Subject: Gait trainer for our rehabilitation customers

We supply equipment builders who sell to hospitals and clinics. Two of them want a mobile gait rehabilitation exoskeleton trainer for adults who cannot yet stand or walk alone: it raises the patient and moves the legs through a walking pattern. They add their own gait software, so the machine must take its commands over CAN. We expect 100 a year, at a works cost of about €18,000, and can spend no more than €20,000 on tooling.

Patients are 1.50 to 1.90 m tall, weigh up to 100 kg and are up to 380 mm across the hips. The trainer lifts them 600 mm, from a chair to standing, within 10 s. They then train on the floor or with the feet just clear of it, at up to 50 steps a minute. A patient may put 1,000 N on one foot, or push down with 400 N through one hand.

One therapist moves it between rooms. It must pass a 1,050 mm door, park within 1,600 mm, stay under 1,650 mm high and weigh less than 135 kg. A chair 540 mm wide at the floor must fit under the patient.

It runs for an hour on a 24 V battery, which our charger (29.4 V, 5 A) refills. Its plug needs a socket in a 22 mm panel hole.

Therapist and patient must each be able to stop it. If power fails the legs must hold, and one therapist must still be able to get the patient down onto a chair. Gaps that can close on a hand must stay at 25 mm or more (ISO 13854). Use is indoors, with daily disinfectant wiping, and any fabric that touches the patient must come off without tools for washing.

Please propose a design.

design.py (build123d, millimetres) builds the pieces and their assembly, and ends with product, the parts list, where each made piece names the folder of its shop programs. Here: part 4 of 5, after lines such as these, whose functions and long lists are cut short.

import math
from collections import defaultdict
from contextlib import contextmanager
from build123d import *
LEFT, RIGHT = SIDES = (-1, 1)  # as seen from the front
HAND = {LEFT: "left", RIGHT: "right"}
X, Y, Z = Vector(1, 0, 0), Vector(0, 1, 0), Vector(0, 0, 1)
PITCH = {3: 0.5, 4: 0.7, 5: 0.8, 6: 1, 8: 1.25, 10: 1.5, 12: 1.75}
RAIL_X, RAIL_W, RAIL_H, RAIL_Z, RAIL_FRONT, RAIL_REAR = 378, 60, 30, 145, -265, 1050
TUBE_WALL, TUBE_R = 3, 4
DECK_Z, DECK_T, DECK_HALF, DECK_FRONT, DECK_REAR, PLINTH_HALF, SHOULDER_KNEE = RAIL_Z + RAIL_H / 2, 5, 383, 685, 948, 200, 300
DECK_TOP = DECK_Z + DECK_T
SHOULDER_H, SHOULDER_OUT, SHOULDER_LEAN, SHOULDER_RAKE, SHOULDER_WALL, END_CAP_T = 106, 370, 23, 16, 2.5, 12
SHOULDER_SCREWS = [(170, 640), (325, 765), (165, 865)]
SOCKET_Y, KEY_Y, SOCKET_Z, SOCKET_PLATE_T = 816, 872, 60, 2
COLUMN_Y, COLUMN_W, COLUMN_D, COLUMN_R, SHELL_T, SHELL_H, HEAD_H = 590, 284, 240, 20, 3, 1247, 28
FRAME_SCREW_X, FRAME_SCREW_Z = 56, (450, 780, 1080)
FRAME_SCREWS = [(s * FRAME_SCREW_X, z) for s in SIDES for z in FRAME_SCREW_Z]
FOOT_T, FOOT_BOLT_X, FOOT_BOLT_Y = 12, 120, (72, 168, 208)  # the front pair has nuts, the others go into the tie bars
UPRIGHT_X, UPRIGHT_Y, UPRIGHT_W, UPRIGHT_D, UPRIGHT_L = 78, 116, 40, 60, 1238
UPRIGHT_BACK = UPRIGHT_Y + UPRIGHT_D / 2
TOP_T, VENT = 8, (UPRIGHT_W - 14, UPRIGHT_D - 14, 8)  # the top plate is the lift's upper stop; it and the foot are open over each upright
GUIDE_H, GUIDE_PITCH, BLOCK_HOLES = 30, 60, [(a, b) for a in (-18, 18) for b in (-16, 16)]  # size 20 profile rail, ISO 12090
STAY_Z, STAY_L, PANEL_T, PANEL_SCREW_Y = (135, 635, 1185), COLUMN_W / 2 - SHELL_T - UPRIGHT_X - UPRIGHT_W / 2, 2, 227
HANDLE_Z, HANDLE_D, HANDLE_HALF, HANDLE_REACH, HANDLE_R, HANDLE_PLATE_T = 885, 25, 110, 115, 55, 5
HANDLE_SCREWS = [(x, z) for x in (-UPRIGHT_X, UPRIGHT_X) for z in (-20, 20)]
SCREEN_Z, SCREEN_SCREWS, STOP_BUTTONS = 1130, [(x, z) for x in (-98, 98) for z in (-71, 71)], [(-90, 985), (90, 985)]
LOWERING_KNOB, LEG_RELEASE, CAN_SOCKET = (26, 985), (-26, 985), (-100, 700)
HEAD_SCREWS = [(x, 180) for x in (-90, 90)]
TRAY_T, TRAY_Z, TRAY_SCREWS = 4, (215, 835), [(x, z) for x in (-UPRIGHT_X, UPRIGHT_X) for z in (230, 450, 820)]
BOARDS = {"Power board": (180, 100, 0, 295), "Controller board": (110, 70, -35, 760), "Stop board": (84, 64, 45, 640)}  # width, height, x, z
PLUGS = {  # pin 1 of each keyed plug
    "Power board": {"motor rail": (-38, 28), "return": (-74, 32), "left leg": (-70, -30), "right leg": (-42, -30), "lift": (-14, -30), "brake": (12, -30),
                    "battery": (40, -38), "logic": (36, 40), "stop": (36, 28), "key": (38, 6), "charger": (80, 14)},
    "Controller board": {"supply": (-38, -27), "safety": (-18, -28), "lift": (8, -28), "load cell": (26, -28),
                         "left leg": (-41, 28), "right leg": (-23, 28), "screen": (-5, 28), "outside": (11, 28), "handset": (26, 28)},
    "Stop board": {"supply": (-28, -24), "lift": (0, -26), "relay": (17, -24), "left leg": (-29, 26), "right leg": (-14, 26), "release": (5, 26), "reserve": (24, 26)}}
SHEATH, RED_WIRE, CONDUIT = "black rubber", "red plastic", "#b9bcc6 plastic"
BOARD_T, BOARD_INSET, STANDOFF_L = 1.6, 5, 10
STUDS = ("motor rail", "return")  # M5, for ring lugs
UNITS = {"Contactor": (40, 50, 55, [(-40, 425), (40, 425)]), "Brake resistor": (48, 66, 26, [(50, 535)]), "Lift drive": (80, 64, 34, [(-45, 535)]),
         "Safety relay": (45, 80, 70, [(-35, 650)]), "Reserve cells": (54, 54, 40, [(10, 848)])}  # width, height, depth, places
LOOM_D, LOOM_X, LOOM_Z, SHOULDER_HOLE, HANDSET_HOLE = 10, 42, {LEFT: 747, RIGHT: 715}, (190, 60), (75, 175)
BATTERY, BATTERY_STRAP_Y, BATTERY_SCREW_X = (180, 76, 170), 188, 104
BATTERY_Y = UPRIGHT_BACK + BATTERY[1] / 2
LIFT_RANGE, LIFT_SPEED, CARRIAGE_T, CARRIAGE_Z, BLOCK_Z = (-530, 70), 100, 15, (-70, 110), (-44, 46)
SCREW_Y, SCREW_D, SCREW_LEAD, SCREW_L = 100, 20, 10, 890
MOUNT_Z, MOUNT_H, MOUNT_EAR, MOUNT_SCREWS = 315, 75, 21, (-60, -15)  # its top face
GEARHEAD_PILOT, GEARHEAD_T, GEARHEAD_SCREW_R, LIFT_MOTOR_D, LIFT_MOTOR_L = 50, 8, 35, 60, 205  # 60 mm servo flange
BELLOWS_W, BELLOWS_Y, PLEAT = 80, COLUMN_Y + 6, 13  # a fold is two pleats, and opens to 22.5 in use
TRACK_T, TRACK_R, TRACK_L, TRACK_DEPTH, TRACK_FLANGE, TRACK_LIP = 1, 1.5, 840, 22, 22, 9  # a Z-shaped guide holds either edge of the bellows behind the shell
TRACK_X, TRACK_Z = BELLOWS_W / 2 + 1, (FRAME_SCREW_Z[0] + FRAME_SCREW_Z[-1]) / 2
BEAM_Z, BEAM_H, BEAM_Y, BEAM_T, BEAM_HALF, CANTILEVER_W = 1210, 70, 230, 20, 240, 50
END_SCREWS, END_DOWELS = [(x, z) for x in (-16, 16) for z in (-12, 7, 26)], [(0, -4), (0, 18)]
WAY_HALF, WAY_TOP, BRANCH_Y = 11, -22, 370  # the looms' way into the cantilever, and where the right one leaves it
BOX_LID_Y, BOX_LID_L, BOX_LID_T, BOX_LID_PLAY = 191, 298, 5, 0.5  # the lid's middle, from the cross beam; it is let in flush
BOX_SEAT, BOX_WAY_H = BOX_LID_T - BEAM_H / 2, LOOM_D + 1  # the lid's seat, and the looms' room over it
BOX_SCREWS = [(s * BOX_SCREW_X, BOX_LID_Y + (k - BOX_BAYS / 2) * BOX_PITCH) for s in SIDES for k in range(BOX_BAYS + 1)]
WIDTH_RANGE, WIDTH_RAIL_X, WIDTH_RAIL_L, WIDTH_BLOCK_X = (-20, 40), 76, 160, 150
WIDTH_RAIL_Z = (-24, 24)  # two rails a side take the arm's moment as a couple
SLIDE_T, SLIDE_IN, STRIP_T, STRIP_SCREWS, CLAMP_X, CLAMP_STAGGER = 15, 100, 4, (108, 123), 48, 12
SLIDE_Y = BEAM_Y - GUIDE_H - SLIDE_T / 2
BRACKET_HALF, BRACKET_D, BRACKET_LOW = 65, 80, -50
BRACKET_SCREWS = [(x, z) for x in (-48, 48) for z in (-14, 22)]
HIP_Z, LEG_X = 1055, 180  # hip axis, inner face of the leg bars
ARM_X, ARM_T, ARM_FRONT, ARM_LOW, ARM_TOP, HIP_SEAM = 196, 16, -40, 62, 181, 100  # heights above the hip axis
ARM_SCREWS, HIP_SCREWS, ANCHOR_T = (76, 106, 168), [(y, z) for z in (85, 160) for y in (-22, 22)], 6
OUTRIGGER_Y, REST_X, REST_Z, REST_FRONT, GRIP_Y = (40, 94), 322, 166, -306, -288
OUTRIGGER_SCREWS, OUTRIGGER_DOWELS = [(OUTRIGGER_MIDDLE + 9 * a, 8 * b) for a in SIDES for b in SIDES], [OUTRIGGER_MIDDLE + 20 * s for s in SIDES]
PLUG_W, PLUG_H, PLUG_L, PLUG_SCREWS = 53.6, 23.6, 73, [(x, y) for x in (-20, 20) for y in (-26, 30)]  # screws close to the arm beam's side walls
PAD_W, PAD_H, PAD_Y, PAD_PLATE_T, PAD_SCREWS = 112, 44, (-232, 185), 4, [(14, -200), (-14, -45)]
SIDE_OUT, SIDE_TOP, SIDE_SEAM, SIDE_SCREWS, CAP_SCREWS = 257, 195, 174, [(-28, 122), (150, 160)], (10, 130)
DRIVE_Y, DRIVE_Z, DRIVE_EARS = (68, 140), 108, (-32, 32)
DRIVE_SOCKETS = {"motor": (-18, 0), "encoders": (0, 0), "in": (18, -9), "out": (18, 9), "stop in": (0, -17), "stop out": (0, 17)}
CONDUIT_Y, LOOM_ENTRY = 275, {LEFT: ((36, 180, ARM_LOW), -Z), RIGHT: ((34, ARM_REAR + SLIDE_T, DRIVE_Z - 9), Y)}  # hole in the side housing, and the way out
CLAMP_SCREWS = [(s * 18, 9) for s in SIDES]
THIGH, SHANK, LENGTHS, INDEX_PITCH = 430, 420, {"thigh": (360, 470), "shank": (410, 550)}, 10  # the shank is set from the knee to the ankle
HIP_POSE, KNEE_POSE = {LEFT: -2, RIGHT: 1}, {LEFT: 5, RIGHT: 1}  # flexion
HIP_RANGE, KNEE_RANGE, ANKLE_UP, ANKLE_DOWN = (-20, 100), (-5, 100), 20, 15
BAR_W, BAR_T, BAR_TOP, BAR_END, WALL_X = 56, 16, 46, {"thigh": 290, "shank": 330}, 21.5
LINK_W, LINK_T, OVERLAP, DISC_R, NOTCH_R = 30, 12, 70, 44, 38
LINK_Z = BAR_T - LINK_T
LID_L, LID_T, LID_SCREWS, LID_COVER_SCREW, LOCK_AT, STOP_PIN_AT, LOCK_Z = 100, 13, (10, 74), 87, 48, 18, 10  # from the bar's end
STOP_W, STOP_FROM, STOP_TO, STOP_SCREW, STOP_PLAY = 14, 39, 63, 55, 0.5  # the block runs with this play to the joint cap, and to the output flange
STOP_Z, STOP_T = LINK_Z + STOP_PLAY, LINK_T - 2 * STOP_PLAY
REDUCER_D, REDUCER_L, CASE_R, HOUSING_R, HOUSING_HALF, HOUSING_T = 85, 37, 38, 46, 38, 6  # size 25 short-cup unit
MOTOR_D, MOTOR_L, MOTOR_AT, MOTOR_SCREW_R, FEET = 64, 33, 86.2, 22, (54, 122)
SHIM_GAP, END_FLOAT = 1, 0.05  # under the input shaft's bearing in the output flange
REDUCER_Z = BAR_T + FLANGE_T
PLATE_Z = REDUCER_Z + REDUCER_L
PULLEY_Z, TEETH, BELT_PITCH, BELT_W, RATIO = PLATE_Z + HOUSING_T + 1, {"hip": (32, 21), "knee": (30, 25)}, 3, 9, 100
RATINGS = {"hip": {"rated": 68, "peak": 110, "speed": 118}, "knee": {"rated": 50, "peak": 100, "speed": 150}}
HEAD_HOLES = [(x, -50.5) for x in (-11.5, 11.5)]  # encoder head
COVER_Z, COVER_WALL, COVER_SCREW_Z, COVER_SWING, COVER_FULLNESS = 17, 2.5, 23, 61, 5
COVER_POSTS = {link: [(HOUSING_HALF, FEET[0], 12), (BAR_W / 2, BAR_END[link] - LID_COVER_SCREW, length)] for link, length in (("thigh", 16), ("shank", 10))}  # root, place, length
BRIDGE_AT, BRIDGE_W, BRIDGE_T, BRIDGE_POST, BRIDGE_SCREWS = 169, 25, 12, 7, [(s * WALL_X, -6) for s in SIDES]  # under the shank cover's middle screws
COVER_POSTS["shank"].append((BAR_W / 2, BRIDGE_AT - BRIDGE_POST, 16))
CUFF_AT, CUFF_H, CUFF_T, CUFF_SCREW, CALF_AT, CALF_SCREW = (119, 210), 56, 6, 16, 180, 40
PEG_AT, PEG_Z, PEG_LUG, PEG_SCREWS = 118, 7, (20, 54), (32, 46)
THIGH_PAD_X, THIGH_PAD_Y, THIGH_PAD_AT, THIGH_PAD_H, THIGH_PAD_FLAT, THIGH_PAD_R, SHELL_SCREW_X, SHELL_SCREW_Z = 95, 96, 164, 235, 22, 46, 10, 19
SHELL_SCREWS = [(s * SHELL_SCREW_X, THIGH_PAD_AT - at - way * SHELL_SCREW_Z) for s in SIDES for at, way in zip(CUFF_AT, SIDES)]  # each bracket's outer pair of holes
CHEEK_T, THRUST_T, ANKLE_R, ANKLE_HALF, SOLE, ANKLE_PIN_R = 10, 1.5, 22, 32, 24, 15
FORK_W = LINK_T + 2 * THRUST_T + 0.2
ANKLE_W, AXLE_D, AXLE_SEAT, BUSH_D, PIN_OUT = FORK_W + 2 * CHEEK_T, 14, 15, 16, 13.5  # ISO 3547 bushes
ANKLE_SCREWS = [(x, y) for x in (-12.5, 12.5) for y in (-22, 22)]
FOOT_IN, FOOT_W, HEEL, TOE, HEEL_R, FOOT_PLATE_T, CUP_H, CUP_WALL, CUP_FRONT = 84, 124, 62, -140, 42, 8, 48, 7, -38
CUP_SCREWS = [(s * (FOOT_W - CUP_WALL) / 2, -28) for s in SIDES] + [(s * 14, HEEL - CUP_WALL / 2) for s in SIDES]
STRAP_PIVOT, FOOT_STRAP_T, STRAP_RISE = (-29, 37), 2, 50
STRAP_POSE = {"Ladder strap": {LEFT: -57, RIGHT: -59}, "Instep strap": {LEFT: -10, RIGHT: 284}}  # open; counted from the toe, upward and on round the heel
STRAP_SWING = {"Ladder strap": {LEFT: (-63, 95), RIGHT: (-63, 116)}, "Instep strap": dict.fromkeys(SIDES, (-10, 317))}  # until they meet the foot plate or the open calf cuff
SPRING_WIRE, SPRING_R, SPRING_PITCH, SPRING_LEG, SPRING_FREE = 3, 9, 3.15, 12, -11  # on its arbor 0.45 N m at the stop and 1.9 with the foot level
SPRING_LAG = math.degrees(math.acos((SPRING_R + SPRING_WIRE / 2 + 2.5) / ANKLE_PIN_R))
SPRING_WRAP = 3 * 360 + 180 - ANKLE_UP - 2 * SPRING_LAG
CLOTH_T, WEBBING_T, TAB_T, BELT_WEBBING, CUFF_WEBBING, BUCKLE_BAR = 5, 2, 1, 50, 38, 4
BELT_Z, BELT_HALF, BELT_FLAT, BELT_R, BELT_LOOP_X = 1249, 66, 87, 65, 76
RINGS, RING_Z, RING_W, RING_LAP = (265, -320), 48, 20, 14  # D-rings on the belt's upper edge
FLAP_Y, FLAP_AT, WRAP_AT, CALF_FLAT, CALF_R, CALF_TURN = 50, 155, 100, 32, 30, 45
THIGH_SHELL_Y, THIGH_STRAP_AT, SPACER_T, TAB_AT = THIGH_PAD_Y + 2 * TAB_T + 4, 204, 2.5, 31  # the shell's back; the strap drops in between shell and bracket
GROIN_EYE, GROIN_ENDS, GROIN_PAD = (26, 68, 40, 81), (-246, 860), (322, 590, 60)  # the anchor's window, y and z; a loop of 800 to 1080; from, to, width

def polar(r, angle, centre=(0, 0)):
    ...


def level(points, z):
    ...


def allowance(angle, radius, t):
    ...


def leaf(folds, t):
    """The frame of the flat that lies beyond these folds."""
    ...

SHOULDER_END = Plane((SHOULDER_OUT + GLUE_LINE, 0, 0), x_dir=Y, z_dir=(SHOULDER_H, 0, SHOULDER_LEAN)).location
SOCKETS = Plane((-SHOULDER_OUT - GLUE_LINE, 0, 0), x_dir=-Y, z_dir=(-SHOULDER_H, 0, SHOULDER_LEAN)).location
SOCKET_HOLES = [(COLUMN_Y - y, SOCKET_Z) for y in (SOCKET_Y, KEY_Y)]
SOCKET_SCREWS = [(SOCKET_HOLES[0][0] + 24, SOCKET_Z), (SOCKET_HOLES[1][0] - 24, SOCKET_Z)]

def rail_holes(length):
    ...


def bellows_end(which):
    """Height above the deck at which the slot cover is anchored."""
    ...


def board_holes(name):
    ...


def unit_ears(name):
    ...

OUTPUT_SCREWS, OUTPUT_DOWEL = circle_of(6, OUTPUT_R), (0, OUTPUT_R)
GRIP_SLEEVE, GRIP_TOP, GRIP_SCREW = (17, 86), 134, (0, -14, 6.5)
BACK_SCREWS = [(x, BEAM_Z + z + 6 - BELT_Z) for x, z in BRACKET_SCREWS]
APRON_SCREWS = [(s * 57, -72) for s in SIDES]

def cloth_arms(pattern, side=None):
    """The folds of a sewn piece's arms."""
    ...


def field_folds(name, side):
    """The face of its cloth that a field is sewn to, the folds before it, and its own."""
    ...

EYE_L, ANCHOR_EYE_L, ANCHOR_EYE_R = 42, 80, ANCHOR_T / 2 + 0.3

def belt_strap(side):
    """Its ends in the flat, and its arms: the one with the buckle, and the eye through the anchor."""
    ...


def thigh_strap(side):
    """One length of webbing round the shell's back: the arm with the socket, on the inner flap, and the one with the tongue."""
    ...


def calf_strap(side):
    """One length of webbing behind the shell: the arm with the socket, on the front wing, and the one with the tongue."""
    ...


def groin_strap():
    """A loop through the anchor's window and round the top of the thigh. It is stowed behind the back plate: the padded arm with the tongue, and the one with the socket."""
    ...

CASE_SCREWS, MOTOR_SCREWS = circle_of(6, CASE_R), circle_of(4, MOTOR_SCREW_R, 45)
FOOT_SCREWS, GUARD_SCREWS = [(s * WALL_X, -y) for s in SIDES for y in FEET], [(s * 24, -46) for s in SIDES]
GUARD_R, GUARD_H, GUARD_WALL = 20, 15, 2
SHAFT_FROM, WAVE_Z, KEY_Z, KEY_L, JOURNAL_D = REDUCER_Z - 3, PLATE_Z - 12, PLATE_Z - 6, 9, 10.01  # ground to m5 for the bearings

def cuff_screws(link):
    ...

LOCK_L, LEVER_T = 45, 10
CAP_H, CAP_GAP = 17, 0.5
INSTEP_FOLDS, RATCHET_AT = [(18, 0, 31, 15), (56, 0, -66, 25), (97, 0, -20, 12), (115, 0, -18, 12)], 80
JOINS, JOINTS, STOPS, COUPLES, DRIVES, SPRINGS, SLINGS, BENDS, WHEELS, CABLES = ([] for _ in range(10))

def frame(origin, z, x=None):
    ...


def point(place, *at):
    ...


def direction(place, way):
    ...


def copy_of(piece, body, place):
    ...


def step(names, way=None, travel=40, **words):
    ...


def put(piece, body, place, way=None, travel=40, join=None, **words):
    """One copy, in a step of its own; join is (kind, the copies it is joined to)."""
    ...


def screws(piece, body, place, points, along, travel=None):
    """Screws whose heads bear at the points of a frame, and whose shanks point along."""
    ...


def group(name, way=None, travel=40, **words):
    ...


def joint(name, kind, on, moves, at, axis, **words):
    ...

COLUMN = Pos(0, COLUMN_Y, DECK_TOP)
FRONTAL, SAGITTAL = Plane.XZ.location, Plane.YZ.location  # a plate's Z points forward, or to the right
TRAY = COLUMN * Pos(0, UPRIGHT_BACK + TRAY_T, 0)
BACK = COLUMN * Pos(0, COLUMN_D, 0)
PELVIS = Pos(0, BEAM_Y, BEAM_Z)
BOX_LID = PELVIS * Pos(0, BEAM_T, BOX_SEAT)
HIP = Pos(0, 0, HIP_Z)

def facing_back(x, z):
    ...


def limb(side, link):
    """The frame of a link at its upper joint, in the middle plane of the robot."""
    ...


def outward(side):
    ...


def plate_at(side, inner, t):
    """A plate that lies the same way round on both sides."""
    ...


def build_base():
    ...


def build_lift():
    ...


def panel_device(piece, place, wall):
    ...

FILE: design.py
def build_column():
    put("Battery", "frame", COLUMN * Pos(0, BATTERY_Y, FOOT_T), path=[[0, 0, 15], [0, 100, 0]])
    top = COLUMN * Pos(0, BATTERY_STRAP_Y, FOOT_T + BATTERY[2])
    pads = [put("Battery pad", "frame", top * Pos(s * 74, 0, 0), Z) for s in SIDES]
    put("Battery strap", "frame", top * Pos(0, 0, 5), path=[[0, 0, 15], [0, 100, 0]], join=("glue", *pads))
    screws("Button screw M5x10", "frame", COLUMN, [(s * BATTERY_SCREW_X, BATTERY_STRAP_Y, FOOT_T + 2) for s in SIDES], -Z)
    with group("electrics", Y):
        tray = put("Tray", "frame", TRAY * FRONTAL)
        for z in LOOM_Z.values():
            put("Loom grommet", "frame", TRAY * FRONTAL * Pos(LOOM_X, z), Y, 12)
        for name, (_, _, x, z) in BOARDS.items():
            place = TRAY * facing_back(x, z) * Pos(0, 0, STANDOFF_L - TRAY_T)
            for at in level(board_holes(name), -STANDOFF_L):
                put("Standoff", "frame", place * Pos(at), -Y, join=("press", tray))
            put(name, "frame", place, Y)
            screws("Button screw M3x8", "frame", place, level(board_holes(name), BOARD_T), -Z)
        for name in UNITS:
            for x, z in UNITS[name][3]:
                put(name, "frame", TRAY * facing_back(x, z), Y)
                screws("Button screw M4x8", "frame", TRAY * facing_back(x, z), level(unit_ears(name), 3), -Z)
    screws("Button screw M3x8", "frame", TRAY * FRONTAL, level(TRAY_SCREWS, 0), Z)
    # The looms are laid in first. The lid carries load: its seat is clean and dry, and its screws are tightened to 8 N m
    put("Cantilever lid", "carriage", BOX_LID, -Z)
    screws("Cap screw M5x16", "carriage", BOX_LID, level(BOX_SCREWS, -BOX_LID_T), Z)
    with group("column shell", -Y, 500):
        shell = put("Column shell", "frame", COLUMN)
        put("Cord grip", "frame", COLUMN * frame((-COLUMN_W / 2, *HANDSET_HOLE), X), -X, 12)
        # The bellows' end flaps are self-adhesive; those on the cantilever are pressed on through the slot
        for which, drop, z in (("lower", 16, DECK_TOP + bellows_end("lower")), ("upper", 13, BEAM_Z + BEAM_H / 2)):
            anchor = put("Bellows anchor", "frame", COLUMN * Pos(0, SHELL_T, bellows_end(which) - drop), Y, join=("glue", shell))
            bellows = put(f"{which.title()} slot cover", "frame", Pos(0, BELLOWS_Y, z), Y, join=("glue", anchor, "Cantilever-1"))
            SLINGS.append([bellows, "frame", "carriage"])
        put("Slot frame", "frame", COLUMN * FRONTAL, -Y)
        for s in SIDES:
            put("Bellows guide", "frame", COLUMN * frame((s * FRAME_SCREW_X, SHELL_T, TRACK_Z), Z * s, X * s), Y)
        screws("Button screw M4x8", "frame", COLUMN * FRONTAL, level(FRAME_SCREWS, -SHELL_T - TRACK_T), Z)
        put("Plinth", "frame", COLUMN * FRONTAL, -Y, join=("glue", shell))
    with group("rear panel", Y, 60):
        panel = put("Rear panel", "frame", BACK)
        for s in SIDES:
            for z in STAY_Z:
                put("Clinch nut", "frame", COLUMN * frame((s * (COLUMN_W / 2 - SHELL_T - PANEL_T), PANEL_SCREW_Y, z), X * -s), X * -s, 10, join=("press", panel))
        put("Touch screen", "frame", BACK * facing_back(0, SCREEN_Z), Y)
        screws("Button screw M4x8", "frame", BACK * facing_back(0, SCREEN_Z), level(SCREEN_SCREWS, -PANEL_T), Z)
        for x, z in STOP_BUTTONS:
            panel_device("Stop button", BACK * facing_back(x, z), PANEL_T)
        panel_device("Lowering knob", BACK * facing_back(*LOWERING_KNOB), PANEL_T)
        panel_device("Leg release switch", BACK * facing_back(*LEG_RELEASE), PANEL_T)
        panel_device("CAN socket", BACK * facing_back(*CAN_SOCKET), PANEL_T)
    for s in SIDES:
        screws("Button screw M4x10", "frame", COLUMN, [(s * COLUMN_W / 2, y, z) for y in (UPRIGHT_Y, PANEL_SCREW_Y) for z in STAY_Z], X * -s)
    with group("handle", Y):
        plate = put("Handle plate", "frame", BACK * facing_back(0, HANDLE_Z))
        put("Handle", "frame", BACK * Pos(0, HANDLE_PLATE_T, HANDLE_Z), Y, join=("weld", plate))
    screws("Cap screw M6x20", "frame", BACK * facing_back(0, HANDLE_Z), level(HANDLE_SCREWS, HANDLE_PLATE_T), -Z)
    head = put("Head cover", "frame", COLUMN * Pos(0, 0, SHELL_H), Z)
    screws("Button screw M4x12", "frame", COLUMN, level(HEAD_SCREWS, FOOT_T + UPRIGHT_L + TOP_T + 4), -Z)
    put("Handset", "frame", COLUMN * Pos(58, 50, SHELL_H + HEAD_H), Z, join=("rests", head))
    for s in SIDES:
        with group(f"{HAND[s]} shoulder", path=[[0, 0, 15], [60 * s, 0, 0]]):
            hood = put(f"Shoulder cover {HAND[s]}", "frame", COLUMN)
            put(f"Shoulder cap {HAND[s]}", "frame", COLUMN * (SOCKETS if s == LEFT else SHOULDER_END), X * s, join=("glue", hood))
            if s == LEFT:
                face = COLUMN * SOCKETS * Pos(0, 0, END_CAP_T)
                with group("sockets", direction(face, Z)):
                    put("Socket plate", "frame", face)
                    for piece, at in zip(("Charge socket", "Key switch"), level(SOCKET_HOLES, SOCKET_PLATE_T)):
                        panel_device(piece, face * Pos(at), SOCKET_PLATE_T)
                screws("Tapping screw 2.9x13", "frame", face, level(SOCKET_SCREWS, SOCKET_PLATE_T), -Z)
            for x, y in SHOULDER_SCREWS:
                put("Shoulder post", "frame", Pos(s * x, y, DECK_TOP), -Z, join=("glue", hood))
        screws("Tapping screw 3.9x16", "frame", Pos(), [(s * x, y, DECK_Z) for x, y in SHOULDER_SCREWS], Z)


def build_pelvis():
    face = PELVIS * FRONTAL
    for at in level(END_DOWELS, -BEAM_T - 10):
        put("Dowel 8x20", "carriage", face * Pos(at), -Y, join=("press", "Cantilever-1"))
    put("Cross beam", "carriage", face, -Y)
    screws("Cap screw M8x30", "carriage", face, level(END_SCREWS, -9), -Z)
    clamp = Pos(0, CONDUIT_Y, BEAM_Z - BEAM_H / 2)
    put("Conduit clamp", "carriage", clamp, -Z)
    screws("Cap screw M4x16", "carriage", clamp, level(CLAMP_SCREWS, -8), Z)
    put("Pelvis bracket", "carriage", PELVIS, -Y)
    screws("Cap screw M8x35", "carriage", face, level(BRACKET_SCREWS, -BEAM_T), Z)
    for s in SIDES:
        hand, body = HAND[s], f"{HAND[s]} pelvis arm"
        for z in WIDTH_RAIL_Z:
            rail = PELVIS * frame((s * WIDTH_RAIL_X, 0, z), -Y, X * s)
            put("Width rail", "carriage", rail, -Y)
            screws("Cap screw M5x20", "carriage", rail, [(x, 0, 9) for x in rail_holes(WIDTH_RAIL_L)], -Z)
        with group(body, X * s, 160):
            put("Width slide", body, frame((s * WIDTH_BLOCK_X, SLIDE_Y, BEAM_Z), Y * -s, X * s))
            for z in WIDTH_RAIL_Z:
                runner = PELVIS * frame((s * WIDTH_BLOCK_X, 0, z), -Y, X)
                put("Guide block", body, runner, Y)
                screws("Cap screw M5x20", body, runner, level(BLOCK_HOLES, GUIDE_H + SLIDE_T), -Z)
            put("Pelvis arm", body, HIP * plate_at(s, ARM_X, ARM_T), -Y)
            screws("Cap screw M8x35", body, HIP, [(s * (ARM_X + ARM_T / 2), SLIDE_Y + SLIDE_T / 2, z) for z in ARM_SCREWS], -Y)
        under = frame((0, SLIDE_Y, BEAM_Z + BRACKET_LOW - STRIP_T), Z, X * s)
        strip = put("Width strip", body, under, -Z)
        screws("Button screw M5x12", body, under, [(x, 0, 0) for x in STRIP_SCREWS], Z)
        at = point(under, CLAMP_X, -CLAMP_STAGGER, 0)
        lever = put("Clamp lever", f"{hand} width lever", frame(at, -Z, (0.7, -0.7, 0) if s == RIGHT else Y), -Z)
        joint(f"{hand} width clamp", "screw", "carriage", f"{hand} width lever", at, -Z, pitch=PITCH[8], range=[0, 180])
        joint(f"{hand} width", "slide", "carriage", body, runner.position, X * s, range=list(WIDTH_RANGE), after={f"{hand} width clamp": 180}, holds_by=[lever, strip])
        STOPS.extend({"joint": f"{hand} width", "at": end, "between": [strip, lever]} for end in WIDTH_RANGE)

        put("Hip plate", body, HIP * plate_at(s, LEG_X + LINK_Z, LINK_T), X * -s)
        screws("Button screw M8x25", body, HIP, [(s * (LEG_X + LINK_Z), y, z) for y, z in HIP_SCREWS[:2]], X * s)
        for y in DRIVE_Y:
            place = HIP * frame((s * (ARM_X + ARM_T), y, DRIVE_Z), X * s, Y * s)
            put("Servo drive", body, place, X * s)
            screws("Button screw M4x12", body, place, [(0, z, 4) for z in DRIVE_EARS], -Z)
        with group(f"{hand} side housing", X * s, 60):
            put(f"Side housing {hand}", body, HIP * Pos(s * ARM_X, 0, 0))
            (x, y, z), way = LOOM_ENTRY[s]
            put("Conduit grommet", body, HIP * frame((s * (ARM_X + x), y, z), -way), way, 12)
        screws("Button screw M4x12", body, HIP, [(s * (ARM_X + ARM_T + 4), y, z) for y, z in SIDE_SCREWS], X * -s)
        rest = HIP * Pos(s * REST_X, 0, REST_Z)
        with group(f"{hand} outrigger", X * s, 70):
            outrigger = put("Outrigger", body, rest * Rot(Y=180 * (s == LEFT)))
            for y in OUTRIGGER_DOWELS:
                put("Dowel 6x20", body, HIP * frame((s * (ARM_X + ARM_T - 10), y, REST_Z), X * s), X * -s, join=("press", outrigger))
        screws("Button screw M6x30", body, HIP, [(s * ARM_X, y, REST_Z + z) for y, z in OUTRIGGER_SCREWS], X * s)
        put("Strap anchor", body, HIP * Pos(0, 0, HIP_SCREWS[2][1]) * plate_at(s, LEG_X + LINK_Z - ANCHOR_T, ANCHOR_T), X * -s)
        screws("Button screw M8x30", body, HIP, [(s * (LEG_X + LINK_Z - ANCHOR_T), y, z) for y, z in HIP_SCREWS[2:]], X * s)
        put(f"Side cap {hand}", body, HIP * Pos(s * ARM_X, 0, 0), Z)
        screws("Button screw M4x12", body, HIP, [(s * (ARM_X + ARM_T / 2), y, ARM_TOP + 5) for y in CAP_SCREWS], -Z)
        rest *= Pos(0, 0, RAIL_H / 2 - TUBE_WALL - PLUG_H / 2)  # the screws draw the beam up against the plug
        put("Arm beam", body, rest, -Y, 90)
        screws("Cap screw M6x20", body, rest, level(PLUG_SCREWS, -RAIL_H / 2), Z)
        put("Grip block", body, rest * Pos(0, GRIP_Y, 0), -Y)
        grip = rest * Pos(0, GRIP_Y, RAIL_H / 2)
        post = put("Grip post", body, grip, Z)
        put("Grip sleeve", body, grip, Z, 100, join=("glue", post))
        head = put("Grip head", body, grip * Pos(0, 0, GRIP_SLEEVE[1]), Z)
        screws("Set screw M3x8", body, grip * Pos(0, 0, GRIP_SLEEVE[1]), [GRIP_SCREW], Y)
        put("Thumb control", body, grip * Pos(0, 0, GRIP_TOP), Z, join=("glue", head))
        plate = put("Pad plate", body, rest * Pos(0, 0, RAIL_H / 2), Z)
        screws("Button screw M5x8", body, rest, level(PAD_SCREWS, RAIL_H / 2 - TUBE_WALL), Z, 40)
        put("Arm pad", body, rest * Pos(0, 0, RAIL_H / 2 + PAD_PLATE_T), Z, join=("glue", plate))


def build_drive(name, place, held, upper, lower):
    """Motor, belt and reducer ride on the lower link; the output flange belongs to the upper one."""
    inward, out, shaft, rotor = direction(place, -Z), direction(place, Z), f"{name} input", f"{name} rotor"

    def bearing(z, body, way):
        rings = [copy_of("Bearing outer ring", body, place * Pos(0, 0, z)), copy_of("Bearing inner ring", shaft, place * Pos(0, 0, z))]
        step(rings, way)
        return rings

    housing = put("Joint housing", lower, place)
    fixed = bearing(PLATE_Z, lower, inward)
    JOINS.append([fixed[0], housing, "press"])
    put("O-ring", lower, place * Pos(0, 0, PLATE_Z - 0.6), inward)
    reducer = [copy_of(piece, body, at * Pos(0, 0, REDUCER_Z)) for piece, body, at in (("Reducer case", lower, place), ("Reducer output", upper, held), ("Wave generator", shaft, place))]
    step(reducer, inward)
    screws("Countersunk screw M4x16", lower, place, level(CASE_SCREWS, PLATE_Z + HOUSING_T), -Z)
    with group(shaft, inward, 60):
        spindle = put("Input shaft", shaft, place)
        put("Key", shaft, place * Pos(0, 0, KEY_Z), direction(place, X), join=("press", spindle))  # tight in a P9 keyway; drawn at the nominal width
    with group(f"{name} flange", inward):
        flange = put("Output flange", upper, held * Pos(0, 0, BAR_T))
        put("Bearing shim", upper, place * Pos(0, 0, SHAFT_FROM - SHIM_GAP), out)  # a pack chosen for the end float; drawn as one ring
        floating = bearing(SHAFT_FROM, upper, out)
        put("Encoder ring", upper, place * Pos(0, 0, BAR_T), out, join=("glue", flange))
        put("Dowel 5x20", upper, held * Pos(*OUTPUT_DOWEL, BAR_T - 8), inward, join=("press", flange))
    JOINS.extend([inner, spindle, "press"] for _, inner in (fixed, floating))
    face = place * Pos(0, -MOTOR_AT, PLATE_Z)
    motor = [copy_of("Motor", lower, face), copy_of("Motor rotor", rotor, face)]
    step([*motor, copy_of("Motor brake", lower, face * Pos(0, 0, -MOTOR_L))], inward, 60)
    screws("Button screw M4x12", lower, face, level(MOTOR_SCREWS, HOUSING_T), -Z)
    pulleys, kind = [], name.split()[1]
    small, big, belt = (f"Hip {piece.lower()}" if kind == "hip" else piece for piece in ("Motor pulley", "Input pulley", "Timing belt"))
    for piece, body, y, flat, length in ((small, rotor, -MOTOR_AT, 3.5, 4 if kind == "hip" else 6), (big, shaft, 0, 4.5, 6)):  # the set screws end under the teeth
        pulleys.append(put(piece, body, place * Pos(0, y, PULLEY_Z), out))
        screws(f"Set screw M3x{length}", body, place, [(flat + length, y, PULLEY_Z + 6)], -X, 14)
    belt = put(belt, lower, place * Pos(0, 0, PULLEY_Z + 1), in_place="wound")  # endless: hung on the motor's pulley and slid onto the plain one
    put("Belt guard", lower, place * Pos(0, 0, PLATE_Z + HOUSING_T), out)
    screws("Button screw M3x8", lower, place, level(GUARD_SCREWS, PLATE_Z + HOUSING_T + GUARD_WALL), -Z)
    joint(shaft, "hinge", lower, shaft, point(place, 0, 0, PLATE_Z), out)
    joint(rotor, "hinge", lower, rotor, face.position, out)
    COUPLES.append({"follows": shaft, "drive": name, "ratio": RATIO * out[0] * (-1 if "hip" in name else 1), "between": [reducer[2], reducer[1]], "unit": True})
    COUPLES.append({"follows": rotor, "drive": shaft, "between": pulleys, "belt": belt})
    DRIVES.append({"joint": name, "by": motor, **RATINGS[kind], "brake": True})


def build_bar(side, link, place, body):
    inward, out = direction(place, -Z), direction(place, Z)
    with group(f"{HAND[side]} {link} bar", inward):
        put(f"{link.title()} bar", body, place)
        stop = put("Stop block", body, place * Pos(0, 0, STOP_Z), out)
        screws("Countersunk screw M5x12", body, place, [(0, -STOP_SCREW, 0)], Z)
        put("Encoder head", body, place * Pos(0, 0, BAR_T), out)
        screws("Button screw M3x8", body, place, level(HEAD_HOLES, BAR_T + 3), -Z)
    screws("Countersunk screw M5x25", body, place, level(FOOT_SCREWS, 0), Z)
    return stop


def build_telescope(side, link, body, slider, piece, length):
    name, world = f"{HAND[side]} {link}", limb(side, link)
    place = world * outward(side)
    out, front, rear = direction(place, Z), direction(world, -Y), direction(world, Y)
    tongue = put(piece, slider, world * Pos(0, 0, -length) * plate_at(side, LEG_X + LINK_Z, LINK_T), direction(world, -Z), 200)
    end = place * Pos(0, -BAR_END[link], BAR_T)
    lid = put("Bar lid", body, end, out)
    screws("Cap screw M5x25", body, end, [(s * WALL_X, y, LID_T) for s in SIDES for y in LID_SCREWS], -Z)
    pin = put("Dowel 6x16", body, end * Pos(0, STOP_PIN_AT, -9), out, join=("press", lid))
    lock = world * Pos(side * (LEG_X + LOCK_Z), 0, LOCK_AT - BAR_END[link])
    nose, tip = lock * frame((0, BAR_W / 2, 0), Y, Z), lock * frame((0, -LINK_W / 2, 0), -Y, X * side)
    plunger = [copy_of("Plunger body", body, nose), copy_of("Plunger pin", f"{name} index pin", nose)]
    step(plunger, rear)
    with group(f"{name} lock", front):
        screw = put("Lock screw", f"{name} lock", tip)
        lever = put("Lock lever", f"{name} lock", tip * Pos(0, 0, LOCK_L - LEVER_T), front)
        put("Dowel 3x16", f"{name} lock", tip * frame((0, -8, LOCK_L - LEVER_T / 2), Y), direction(tip, Y), join=("press", screw, lever))
    joint(f"{name} lock", "screw", body, f"{name} lock", tip.position, front, pitch=PITCH[8], range=[0, 90])
    joint(f"{name} index", "slide", body, f"{name} index pin", nose.position, rear, range=[0, 5], holds_by=plunger)
    joint(f"{name} length", "slide", body, slider, lock.position, direction(world, -Z), range=[v - length for v in LENGTHS[link]], after={"lift": LIFT_RANGE[1], f"{name} lock": 90, f"{name} index": 5}, holds_by=[screw, tongue])
    STOPS.extend({"joint": f"{name} index", "at": v, "between": plunger} for v in (0, 5))
    STOPS.extend({"joint": f"{name} length", "at": v - length, "between": [tongue, pin]} for v in LENGTHS[link])
    return tongue


def build_foot(side, link, upper):
    body, out = f"{HAND[side]} foot", X * side
    middle = Pos(side * (LEG_X + LINK_Z + LINK_T / 2), 0, 0)
    foot, shank = limb(side, "foot") * middle, limb(side, "shank") * Pos(0, 0, -SHANK) * middle
    axle = foot * frame((0, 0, 0), out, Y * side)
    fork = put("Ankle block", body, foot * SAGITTAL, direction(shank, -Z), 60)
    for s in SIDES:
        put("Thrust washer", upper, axle * frame((0, 0, s * LINK_T / 2), Z * s), direction(foot, -Y), 50)
    put("Ankle pin", upper, axle, out, 60, join=("press", link))
    for s in SIDES:  # a bush in each cheek, pressed in over the pin's ends
        put("Ankle bush", body, axle * frame((0, 0, s * FORK_W / 2), Z * s), out * s, join=("press", fork))
    stop = put("Dowel 5x45", upper, shank * frame((side * (ANKLE_W / 2 + PIN_OUT), 0, ANKLE_PIN_R), -out), out, 50, join=("press", link))
    put("Dowel 5x20", body, axle * frame((0, -ANKLE_PIN_R, ANKLE_W / 2 + PIN_OUT), -Z), out, join=("press", fork))
    coil = axle * Pos(0, 0, ANKLE_W / 2 + 1.7) * Rot(Z=(90 + ANKLE_UP if side == RIGHT else -90) + SPRING_LAG)
    spring = put("Ankle spring", body, coil, out)
    tips = [point(coil, SPRING_R, -SPRING_LEG, 0), point(coil * Rot(Z=SPRING_WRAP), SPRING_R, SPRING_LEG, SPRING_PITCH * SPRING_WRAP / 360)][::side]
    SPRINGS.append({"copy": spring, "from": [upper, tips[0]], "to": [body, tips[1]]})
    put("Ankle cap", upper, axle * Pos(0, 0, ANKLE_W / 2 + CAP_GAP), out)
    screws("Countersunk screw M4x12", upper, axle, [(0, 0, ANKLE_W / 2 + CAP_GAP + CAP_H)], -Z)
    sole = foot * Pos(-side * FOOT_IN, 0, -SOLE)
    up, down = direction(sole, Z), direction(sole, -Z)
    with group(f"{HAND[side]} sole", path=[list(out * -45), [0, 0, -100]]):
        plate = put("Foot plate", body, sole * (Pos(0, 0, -FOOT_PLATE_T) if side == RIGHT else Rot(Y=180)))
        put("Tread", body, sole, up, join=("glue", plate))
        put("Tread", body, sole * Pos(0, 0, -FOOT_PLATE_T - 3), down, join=("glue", plate))
        put("Heel cup", body, sole, up)
        screws("Tapping screw 2.9x16", body, sole, level(CUP_SCREWS, -FOOT_PLATE_T), Z)
        # The straps swivel stiffly under their lock nuts and bend over the shoe
        for piece, s in zip(STRAP_POSE, (side, -side)):
            pivot = sole * Pos(s * FOOT_W / 2, *STRAP_PIVOT) * Rot(X=-STRAP_POSE[piece][side]) * frame((0, 0, 0), X * s, -Y)
            name = f"{HAND[side]} {piece.lower()}"
            if s == side:
                strap = put(piece, name, pivot, direction(sole, -Y), 150)
            else:
                with group(name, X * s, 110):
                    strap = put(piece, name, pivot)
                    lug = pivot * leaf(INSTEP_FOLDS[:2], FOOT_STRAP_T) * Pos(RATCHET_AT, 0, FOOT_STRAP_T)
                    put("Ratchet buckle", name, lug, direction(lug, Z), 10)
                    screws("Button screw M4x6", name, lug, [(0, 0, -FOOT_STRAP_T)], Z)
            screws("Countersunk screw M4x16", body, pivot, [(0, 0, -CUP_WALL)], Z)
            washer = put("Washer M4", body, pivot * Pos(0, 0, FOOT_STRAP_T), X * s, 20)
            put("Lock nut M4", body, pivot * Pos(0, 0, FOOT_STRAP_T + 0.8), X * s, 20)
            joint(name, "hinge", body, name, pivot.position, -X, range=[v - STRAP_POSE[piece][side] for v in STRAP_SWING[piece][side]], holds_by=[washer, strap])
    screws("Button screw M5x20", body, foot, level(ANKLE_SCREWS, -SOLE - FOOT_PLATE_T), Z)
    joint(f"{HAND[side]} ankle", "hinge", upper, body, foot.position, X, range=[0, ANKLE_UP + ANKLE_DOWN])
    STOPS.extend({"joint": f"{HAND[side]} ankle", "at": v, "between": [fork, stop]} for v in (0, ANKLE_UP + ANKLE_DOWN))


def cover(side, link, body):
    place = limb(side, link) * outward(side)
    if link == "shank":
        bridge = place * Pos(0, -BRIDGE_AT, BAR_T)
        put("Cover bridge", body, bridge, X * side)
        screws("Button screw M4x20", body, bridge, level(BRIDGE_SCREWS, BRIDGE_T), -Z)
    for s in SIDES:
        for x, y, length in COVER_POSTS[link]:
            put(f"Cover post {length} mm", body, place * frame((s * x, -y, COVER_SCREW_Z), X * s), direction(place, X * s), 10)
    put(f"Thigh cover {HAND[side]}" if link == "thigh" else "Shank cover", body, place, X * side, 70)
    for s in SIDES:
        screws("Button screw M3x8", body, place, [(s * (x + length + COVER_WALL + 0.5), -y, COVER_SCREW_Z) for x, y, length in COVER_POSTS[link]], X * -s)

def build_leg(side):
    hand = HAND[side]
    upper, disc = f"{hand} pelvis arm", f"Hip plate-{SIDES.index(side) + 1}"
    for link, name, piece, length, axis, pose, limits in (("thigh", "hip", "Knee link", THIGH, -X, HIP_POSE, HIP_RANGE), ("shank", "knee", "Ankle link", SHANK, X, KNEE_POSE, KNEE_RANGE)):
        name, body, slider, place = f"{hand} {name}", f"{hand} {link}", f"{hand} {piece.lower()}", limb(side, link) * outward(side)
        held = limb(side, link) * Rot(X=-axis.X * pose[side]) * outward(side)
        with group(body, X * side, 20):
            build_drive(name, place, held, upper, body)
            stop = build_bar(side, link, place, body)
        put("Joint cap", upper, held, X * -side, 20)
        screws("Countersunk screw M5x30", upper, held, level(OUTPUT_SCREWS, 0), Z)
        joint(name, "hinge", upper, body, point(place, 0, 0, REDUCER_Z), axis, range=[v - pose[side] for v in limits])
        STOPS.extend({"joint": name, "at": v - pose[side], "between": [stop, disc]} for v in limits)
        upper, disc = slider, build_telescope(side, link, body, slider, piece, length)
        cover(side, link, body)
    build_foot(side, disc, upper)


def hanging(x, y, z):
    """The frame of cloth that starts beside the patient: X forward, Y up."""
    return frame((x, y, z), -X, -Y)


def sew(piece, body, place, *onto):
    # Sewn flat at the bench, before the cuff or belt is fitted
    return put(piece, body, place, in_place="tied", join=("sew", *onto))


def patch(piece, body, place, folds, x, y, face, onto):
    """A patch on the upper (1) or lower (-1) face of the cloth's last leaf."""
    return sew(piece, body, place * leaf(folds, CLOTH_T) * Pos(x, y, CLOTH_T if face > 0 else -WEBBING_T), onto)


def field(name, side, body, place, onto, handed=True):
    face, before, _ = field_folds(name, side)
    patch(f"{name} {HAND[side]}" if handed else name, body, place, before, 0, 0, face, onto)


def hook_tabs(body, face, shell):
    """Self-adhesive hook tabs on a shell, clear of its screws; gives the places of the loop tabs that cling to them."""
    places = [face * Pos(0, s * TAB_AT) for s in SIDES]
    for place in places:
        put("Hook tab", body, place, direction(place, Z), 10, join=("glue", shell))
    return [place * Pos(Z=TAB_T) for place in places]


def buckle(piece, body, place, folds, strap):
    """Half a buckle, with its bar in the strap's half turn."""
    k = next(k for k, line in enumerate(folds) if abs(line[2]) == 180 and line[3] == BUCKLE_BAR / 2)
    distance, heading, angle, radius = folds[k]
    middle = leaf(folds[:k], WEBBING_T) * Rot(Z=heading) * Pos(distance - allowance(angle, radius, WEBBING_T) / 2, 0, WEBBING_T / 2)
    put(piece, body, place * middle * Rot(X=180 * (angle < 0)) * Pos(0, 0, WEBBING_T / 2 + radius), along=strap, join=("tie", strap))


def build_thigh_cuff(side):
    hand, inward = HAND[side], X * -side
    body, thigh = f"{hand} thigh", limb(side, "thigh")
    for at in CUFF_AT:
        put("Cuff bracket", body, thigh * frame((side * LEG_X, 0, -at), inward, Y), inward, 20)
    screws("Button screw M5x16", body, thigh * outward(side), level(cuff_screws("thigh"), -CUFF_T), Z)
    back = thigh * Pos(side * THIGH_PAD_X, THIGH_SHELL_Y, -THIGH_PAD_AT) * FRONTAL
    step([copy_of("Spacer", body, back * Pos(at)) for at in level(SHELL_SCREWS, -SPACER_T)], direction(back, Z))
    shell = put("Thigh shell", body, back, direction(back, Z))
    screws("Countersunk screw M5x12", body, back, level(SHELL_SCREWS, 4), -Z)
    return back, shell, hook_tabs(body, back * Pos(Z=4), shell)


def build_calf_cuff(side):
    body, shank, inward = f"{HAND[side]} shank", limb(side, "shank"), X * -side
    lug = shank * Pos(side * (LEG_X + PEG_Z), -(BAR_W + PEG_LUG[0]) / 2, -PEG_AT)
    put("Peg lug", body, lug, direction(lug, -Y))
    screws("Countersunk screw M4x30", body, lug, [(0, -PEG_LUG[0] / 2, -z) for z in PEG_SCREWS], Y)
    put("Strap peg", body, lug, direction(lug, Z), 10)
    beside = shank * frame((side * LEG_X, 0, -CALF_AT), inward, Y)
    for s in SIDES:
        put("Calf bracket", body, beside * Pos(0, s * CALF_SCREW, 0), inward)
    shell = put("Calf shell", body, beside * Pos(0, 0, CUFF_T), inward)
    screws("Countersunk screw M5x25", body, shank * outward(side), level(cuff_screws("shank"), -CUFF_T - 4), Z)
    return shell, hook_tabs(body, beside * Pos(Z=CUFF_T + 4), shell)


def dress_thigh(side, back, shell, tabs):
    """The strap drops in behind the shell from above and carries the drive's force; the pad clings to the shell by hook and loop. The whole cuff lifts off for washing."""
    hand, half = HAND[side], THIGH_PAD_FLAT + THIGH_PAD_R
    body, thigh = f"{hand} thigh", limb(side, "thigh")
    place = back * Pos(Z=THIGH_SHELL_Y - THIGH_PAD_Y)
    cushion = put("Thigh pad", body, place, direction(back, Z), 100)
    for tab in tabs:
        sew("Loop tab", body, tab, cushion)
    sew("Thigh liner", body, place * Pos(0, 0, CLOTH_T), cushion)
    for pattern, s, closure in (("Outer flap", 1, "Thigh hook field"), ("Inner flap", -1, "Thigh loop field")):
        place = thigh * hanging(side * (THIGH_PAD_X + s * (half + CLOTH_T / 2)) + CLOTH_T / 2, FLAP_Y, -FLAP_AT)
        flap = sew(f"{pattern} {hand}", body, place, cushion)
        field(closure, side, body, place, flap)
    place = back * Pos(0, THIGH_PAD_AT - THIGH_STRAP_AT, -WEBBING_T)
    strap = sew(f"Thigh strap {hand}", body, place, flap)
    JOINS.append([strap, shell, "tie"])
    for piece, arm in zip(("Cuff buckle", "Cuff buckle tongue"), thigh_strap(side)[1]):
        buckle(piece, body, place, arm, strap)


def dress_calf(side, shell, tabs):
    """The strap's free end is threaded behind the shell, then through its tongue, and carries the drive's force; the wrap clings to the shell by hook and loop. Both pull off for washing."""
    hand, face = HAND[side], LEG_X - CUFF_T
    body, shank = f"{hand} shank", limb(side, "shank")
    place = shank * hanging(side * (face - 4 - 2 * TAB_T - CLOTH_T / 2) + CLOTH_T / 2, 0, -WRAP_AT)
    wrap = put(f"Calf wrap {hand}", body, place, in_place="wound")
    for tab in tabs:
        sew("Loop tab", body, tab, wrap)
    sew("Calf pad", body, place * Pos(0, -82, side * CLOTH_T), wrap)
    field("Loop patch", side, body, place, wrap, handed=False)
    field("Calf hook field", side, body, place, wrap)
    place = shank * hanging(side * (face + WEBBING_T / 2) + WEBBING_T / 2, 0, -CALF_AT)
    strap = sew(f"Calf strap {hand}", body, place, wrap)
    JOINS.append([strap, shell, "tie"])
    for piece, arm in zip(("Cuff buckle", "Cuff buckle tongue"), calf_strap(side)[1]):
        buckle(piece, body, place, arm, strap)


def build_belt():
    """Two padded groin straps carry the patient's weight to the steel anchors. The padded belt only steadies the trunk, and the strap from the anchors buckles over it.
    It hangs in two loops, which close behind the back plate by hook and loop; belt and straps come off for washing."""
    back = Pos(0, BEAM_Y - BRACKET_D, BELT_Z) * FRONTAL
    plate = put("Back plate", "carriage", back, -Y)
    screws("Countersunk screw M5x16", "carriage", back, level(BACK_SCREWS + APRON_SCREWS, 4), -Z)
    place = back * Pos(0, 0, 4 + WEBBING_T)
    belt = put("Waist belt", "carriage", place, in_place="wound")
    field("Waist loop field", RIGHT, "carriage", place, belt, handed=False)
    patch("Hook patch", "carriage", place, cloth_arms("Waist belt")[1], -529, 0, 1, belt)
    sew("Lumbar strip", "carriage", place * Pos(0, 0, CLOTH_T), belt)
    for x, arm in zip(RINGS, cloth_arms("Waist belt")):
        edge = place * leaf(arm[:2], CLOTH_T) * Pos(x, RING_Z) * Rot(Z=90)
        with group(f"ring at {x}", direction(edge, X), 20):
            tab = put("Ring tab", "carriage", edge * Pos(Z=-WEBBING_T), join=("sew", belt))
            put("Belt ring", "carriage", edge * Pos(Z=CLOTH_T / 2), along=tab, join=("sew", tab))  # sewn into its tab
    for s in SIDES:
        hand, body, anchor = HAND[s], f"{HAND[s]} pelvis arm", f"Strap anchor-{SIDES.index(s) + 1}"
        sew("Belt loop", "carriage", back * Pos(s * BELT_LOOP_X, 0, 4) * Rot(Z=90), belt)  # the pelvis bracket stands between the two
        sew("Lumbar pad", "carriage", place * Pos(s * 48, 0, CLOTH_T), belt)
        x, z = LEG_X + LINK_Z - ANCHOR_T / 2, HIP_Z + HIP_SCREWS[2][1]
        eye = hanging(s * (x - ANCHOR_EYE_R - WEBBING_T / 2) + WEBBING_T / 2, 7, z + 52)
        strap = put(f"Belt strap {hand}", body, eye, in_place="threaded", join=("tie", anchor))  # its sewn eye slips into the anchor's open slot
        buckle("Belt buckle tongue" if s == LEFT else "Belt buckle", body, eye, belt_strap(s)[1][0], strap)
        eye, (padded, plain) = frame((s * (x + ANCHOR_EYE_R + WEBBING_T), GROIN_EYE[1], z + sum(GROIN_EYE[2:]) / 2), X * -s, Y), groin_strap()
        strap = put("Groin strap", body, eye, in_place="threaded", join=("tie", anchor))
        put("Groin pad", body, eye * leaf(padded[:2], WEBBING_T) * Pos(Z=WEBBING_T), Z, 60, join=("sew", strap))
        buckle("Groin buckle", body, eye, plain, strap)
        buckle("Groin buckle tongue", body, eye, padded, strap)


def build():
    build_base()
    build_lift()
    build_column()
    build_pelvis()
    for side in SIDES:
        build_leg(side)
    for side, thigh, calf in [(side, build_thigh_cuff(side), build_calf_cuff(side)) for side in SIDES]:
        dress_thigh(side, *thigh)
        dress_calf(side, *calf)
    build_belt()
    wire()


def cable(d, finish, *runs):
    """A cable through runs (body, frame, points)."""
    stations = [(body, Vector(point(place, *at))) for body, place, points in runs for at in points]
    ways = [(b[1] - a[1]).normalized() for a, b in zip(stations, stations[1:])]
    CABLES.append({"d": d, "finish": finish, "through": [[body, list(at), list((a + b).normalized())] for (body, at), a, b in zip(stations, ways[:1] + ways, ways + ways[-1:])]})


def plug(board, name, lift=26):
    """The way out of a board's plug, in the column's frame."""
    x, z = BOARDS[board][2] - PLUGS[board][name][0], BOARDS[board][3] + PLUGS[board][name][1]
    return [(x, UPRIGHT_BACK + STANDOFF_L + BOARD_T + rise, z) for rise in (5 if name in STUDS else 0.5, lift)]


def terminal(unit, k, dx, dz, lift=12):
    x, z = UNITS[unit][3][k]
    return [(x + dx, UPRIGHT_BACK + TRAY_T + UNITS[unit][2] / 2, z + dz * (UNITS[unit][1] / 2 + out)) for out in (0, lift)]


def wire_column():
    def lead(d, start, *between, to, finish=SHEATH):
        cable(d, finish, ("frame", COLUMN, [*start, *between, *to[::-1]]))

    power, controller, stop = BOARDS
    plus, light, minus = ([(x, BATTERY_Y + 24, FOOT_T + BATTERY[2] + foot + rise) for rise in (0, 20)] for x, foot in ((-70, 6), (-40, 0), (70, 6)))
    lead(7, plus, (-64, 222, 290), (-46, 190, 365), to=terminal("Contactor", 0, 0, -1), finish=RED_WIRE)
    lead(7, terminal("Contactor", 0, 12, 1), (0, 178, 482), to=terminal("Contactor", 1, -12, 1), finish=RED_WIRE)
    lead(7, terminal("Contactor", 1, 0, -1), (40, 200, 350), to=plug(power, "motor rail"), finish=RED_WIRE)
    lead(7, minus, (92, 214, 270), to=plug(power, "return"))
    lead(4, light, to=plug(power, "battery"))
    lead(4, plug(power, "brake"), (0, 214, 330), (4, 214, 440), (56, 180, 474), to=terminal("Brake resistor", 0, 14, -1, 8))
    lead(8, plug(power, "lift"), (-14, 220, 330), (-50, 220, 440), to=terminal("Lift drive", 0, -14, -1))
    lead(4, plug(power, "logic"), (-12, 212, 390), (8, 205, 540), (4, 205, 690), to=plug(controller, "supply"))
    lead(4, plug(controller, "lift"), (-70, 195, 700), (-72, 185, 610), to=terminal("Lift drive", 0, -28, 1))
    lead(4, plug(controller, "safety"), to=terminal("Safety relay", 0, 15, 1))
    for k, dx in enumerate((-12, 12)):
        lead(3, terminal("Safety relay", 0, dx, -1), (dx * 5, 206, 520), to=terminal("Contactor", k, dx, 1))
    for (x, z), dx in zip(STOP_BUTTONS, (-15, -5)):
        lead(4, terminal("Safety relay", 0, dx, 1), (dx - 35, 214, 745), (x / 2, 200, z - 110), (x * 0.6, 182, z - 50), to=[(x, COLUMN_D - 34, z), (x, COLUMN_D - 50, z - 6)])
    lead(4, plug(power, "stop"), (-26, 204, 334), (-2, 226, 390), (22, 222, 480), (60, 200, 580), to=plug(stop, "supply"))
    lead(4, plug(stop, "relay"), (14, 192, 598), (-8, 187, 591), to=terminal("Safety relay", 0, 18, -1))
    lead(3, plug(stop, "lift"), (30, 190, 590), (0, 174, 584), to=terminal("Lift drive", 0, 28, 1))
    lead(3, plug(stop, "reserve"), (20, 200, 700), (24, 200, 780), to=terminal("Reserve cells", 0, 18, -1))
    x, z = LEG_RELEASE
    for d, start, dx in ((3, [*plug(stop, "release"), (16, 208, 700)], 4), (4, terminal("Safety relay", 0, -10, 1), -4)):  # to the leg brakes; both channels of the stop chain
        lead(d, start, (x + 2 * dx, 220, 760), (x + dx, 204, z - 110), (x + dx, 182, z - 40), to=[(x + dx, COLUMN_D - 34, z), (x + dx, COLUMN_D - 50, z - 6)])
    lead(4, plug(controller, "screen"), (-30, 190, 900), to=[(0, COLUMN_D - 30, SCREEN_Z - 40), (0, COLUMN_D - 46, SCREEN_Z - 48)])
    x, z = CAN_SOCKET
    lead(4, plug(controller, "outside"), (x + 14, 190, z + 42), to=[(x, COLUMN_D - 34, z), (x, COLUMN_D - 50, z + 6)])
    flange, r = MOUNT_Z - MOUNT_H, LIFT_MOTOR_D / 2
    for d, dy, dx in ((8, 8, -26), (5, -8, -35)):  # motor with brake; encoder
        motor = [(-r - 9, SCREW_Y + dy, flange - 125 + rise) for rise in (0, 25)]
        lead(d, terminal("Lift drive", 0, dx, -1), (dx - 56, 195, 440), (dx - 64, 212, 330), (dx - 52, 204, 235), (dx - 24, 168, 201), (dx - 18, 138, 197), to=motor)
    x, z = LOWERING_KNOB
    lead(5, [(x, COLUMN_D - 34, z), (x, COLUMN_D - 50, z - 3)], (60, 172, z - 14), (98, 168, z - 38), (110, 163, z - 100), (110, 160, 600), (108, 160, 260), (86, 162, 206), (52, 157, 200), (44, 130, 190),
         to=[(r + 14, SCREW_Y, flange - 164), (r + 14, SCREW_Y, flange - 125)])  # Bowden cable to the brake's release
    y, z = SHOULDER_HOLE
    for name, along, dz in (("charger", SOCKET_Y, -4), ("key", KEY_Y, 4)):
        back = [point(SOCKETS, COLUMN_Y - along, SOCKET_Z, END_CAP_T + SOCKET_PLATE_T - depth) for depth in (34, 55)]
        lead(5, back, (-160, y, z + dz), (-128, y, z + dz), (-110 - dz, y, z + 40), (-105 - dz, y + 8 + dz, 260), to=plug(power, name))
    top, wall = SHELL_H + HEAD_H + 8, -COLUMN_W / 2
    coils = [(*polar(7, 90 * k, (wall - 10, 50)), top - 8 - 2 * k) for k in range(60)]
    lead(2.5, [(-22, 50, top), (-90, 50, top), (wall + 4, 46, top + 2)], *coils[1:], (wall - 5, 40, top - 160), (wall - 5, 28, 1000), (wall - 5, 28, 660), (wall - 5, 28, 400), (wall - 6, 28, 330), (wall - 16, 60, 190),
         *[(wall + dx, *HANDSET_HOLE) for dx in (-11, -4, 8, 15)], (wall + 26, 170, 260), (wall + 28, 172, 330), (wall + 28, 175, 690), (wall + 32, 178, 740), to=plug(controller, "handset"))


def drive_socket(side, k, name):
    along, up = DRIVE_SOCKETS[name]
    return [(side * (ARM_X + ARM_T + 24), DRIVE_Y[k] + side * along, DRIVE_Z + up)]


def loom(side):
    """The way from the tray to a side housing: a hanging loop in the column, then through the cantilever."""
    z, y, lane, way = LOOM_Z[side], 68 + 6 * side, side * WAY_HALF / 2, BEAM_Z + (WAY_TOP - BEAM_H / 2) / 2
    on_lid = BEAM_Z + BOX_SEAT + BOX_WAY_H / 2
    loop = [*[(LOOM_X, at, z) for at in (185, 165, 141, y + 34)], (LOOM_X, y, z - 34), *[(x, y, h) for x, h in (polar(LOOM_X, -45 * k, (0, 650)) for k in range(5))]]
    carried = [(-LOOM_X, COLUMN_Y + y, way - 130), (lane - 12, COLUMN_Y + y, way - 45), (lane, COLUMN_Y + 30, way - 1), (lane, COLUMN_Y + 10, on_lid), (lane, COLUMN_Y - 5, on_lid)]
    (x, y, z), out = LOOM_ENTRY[side]
    entry = [tuple(Vector(side * (ARM_X + x), y, z) + out * gap) for gap in (14, 4, -5)]
    if side == LEFT:
        carried += [(lane, 400, on_lid), (0, CONDUIT_Y + 30, on_lid + 6), (0, CONDUIT_Y + 9, on_lid - 3), *[(0, CONDUIT_Y, way - drop) for drop in (30, 54, 62)], (-30, 270, 1085), (-110, 250, 1062)]
        arm = [(-205, 205, 20), *entry, (-244, 162, 92)]
    else:
        carried += [(-2, BRANCH_Y + 80, BEAM_Z - 4), (-7, BRANCH_Y + 32, BEAM_Z), (24, BRANCH_Y, BEAM_Z), (50, BRANCH_Y, BEAM_Z), (160, BRANCH_Y, BEAM_Z - 8)]  # slack for the widest pelvis
        arm = [(228, 290, 115), *entry, (243, 168, z)]
    return loop, ("carriage", Pos(), carried), (f"{HAND[side]} pelvis arm", HIP, arm)
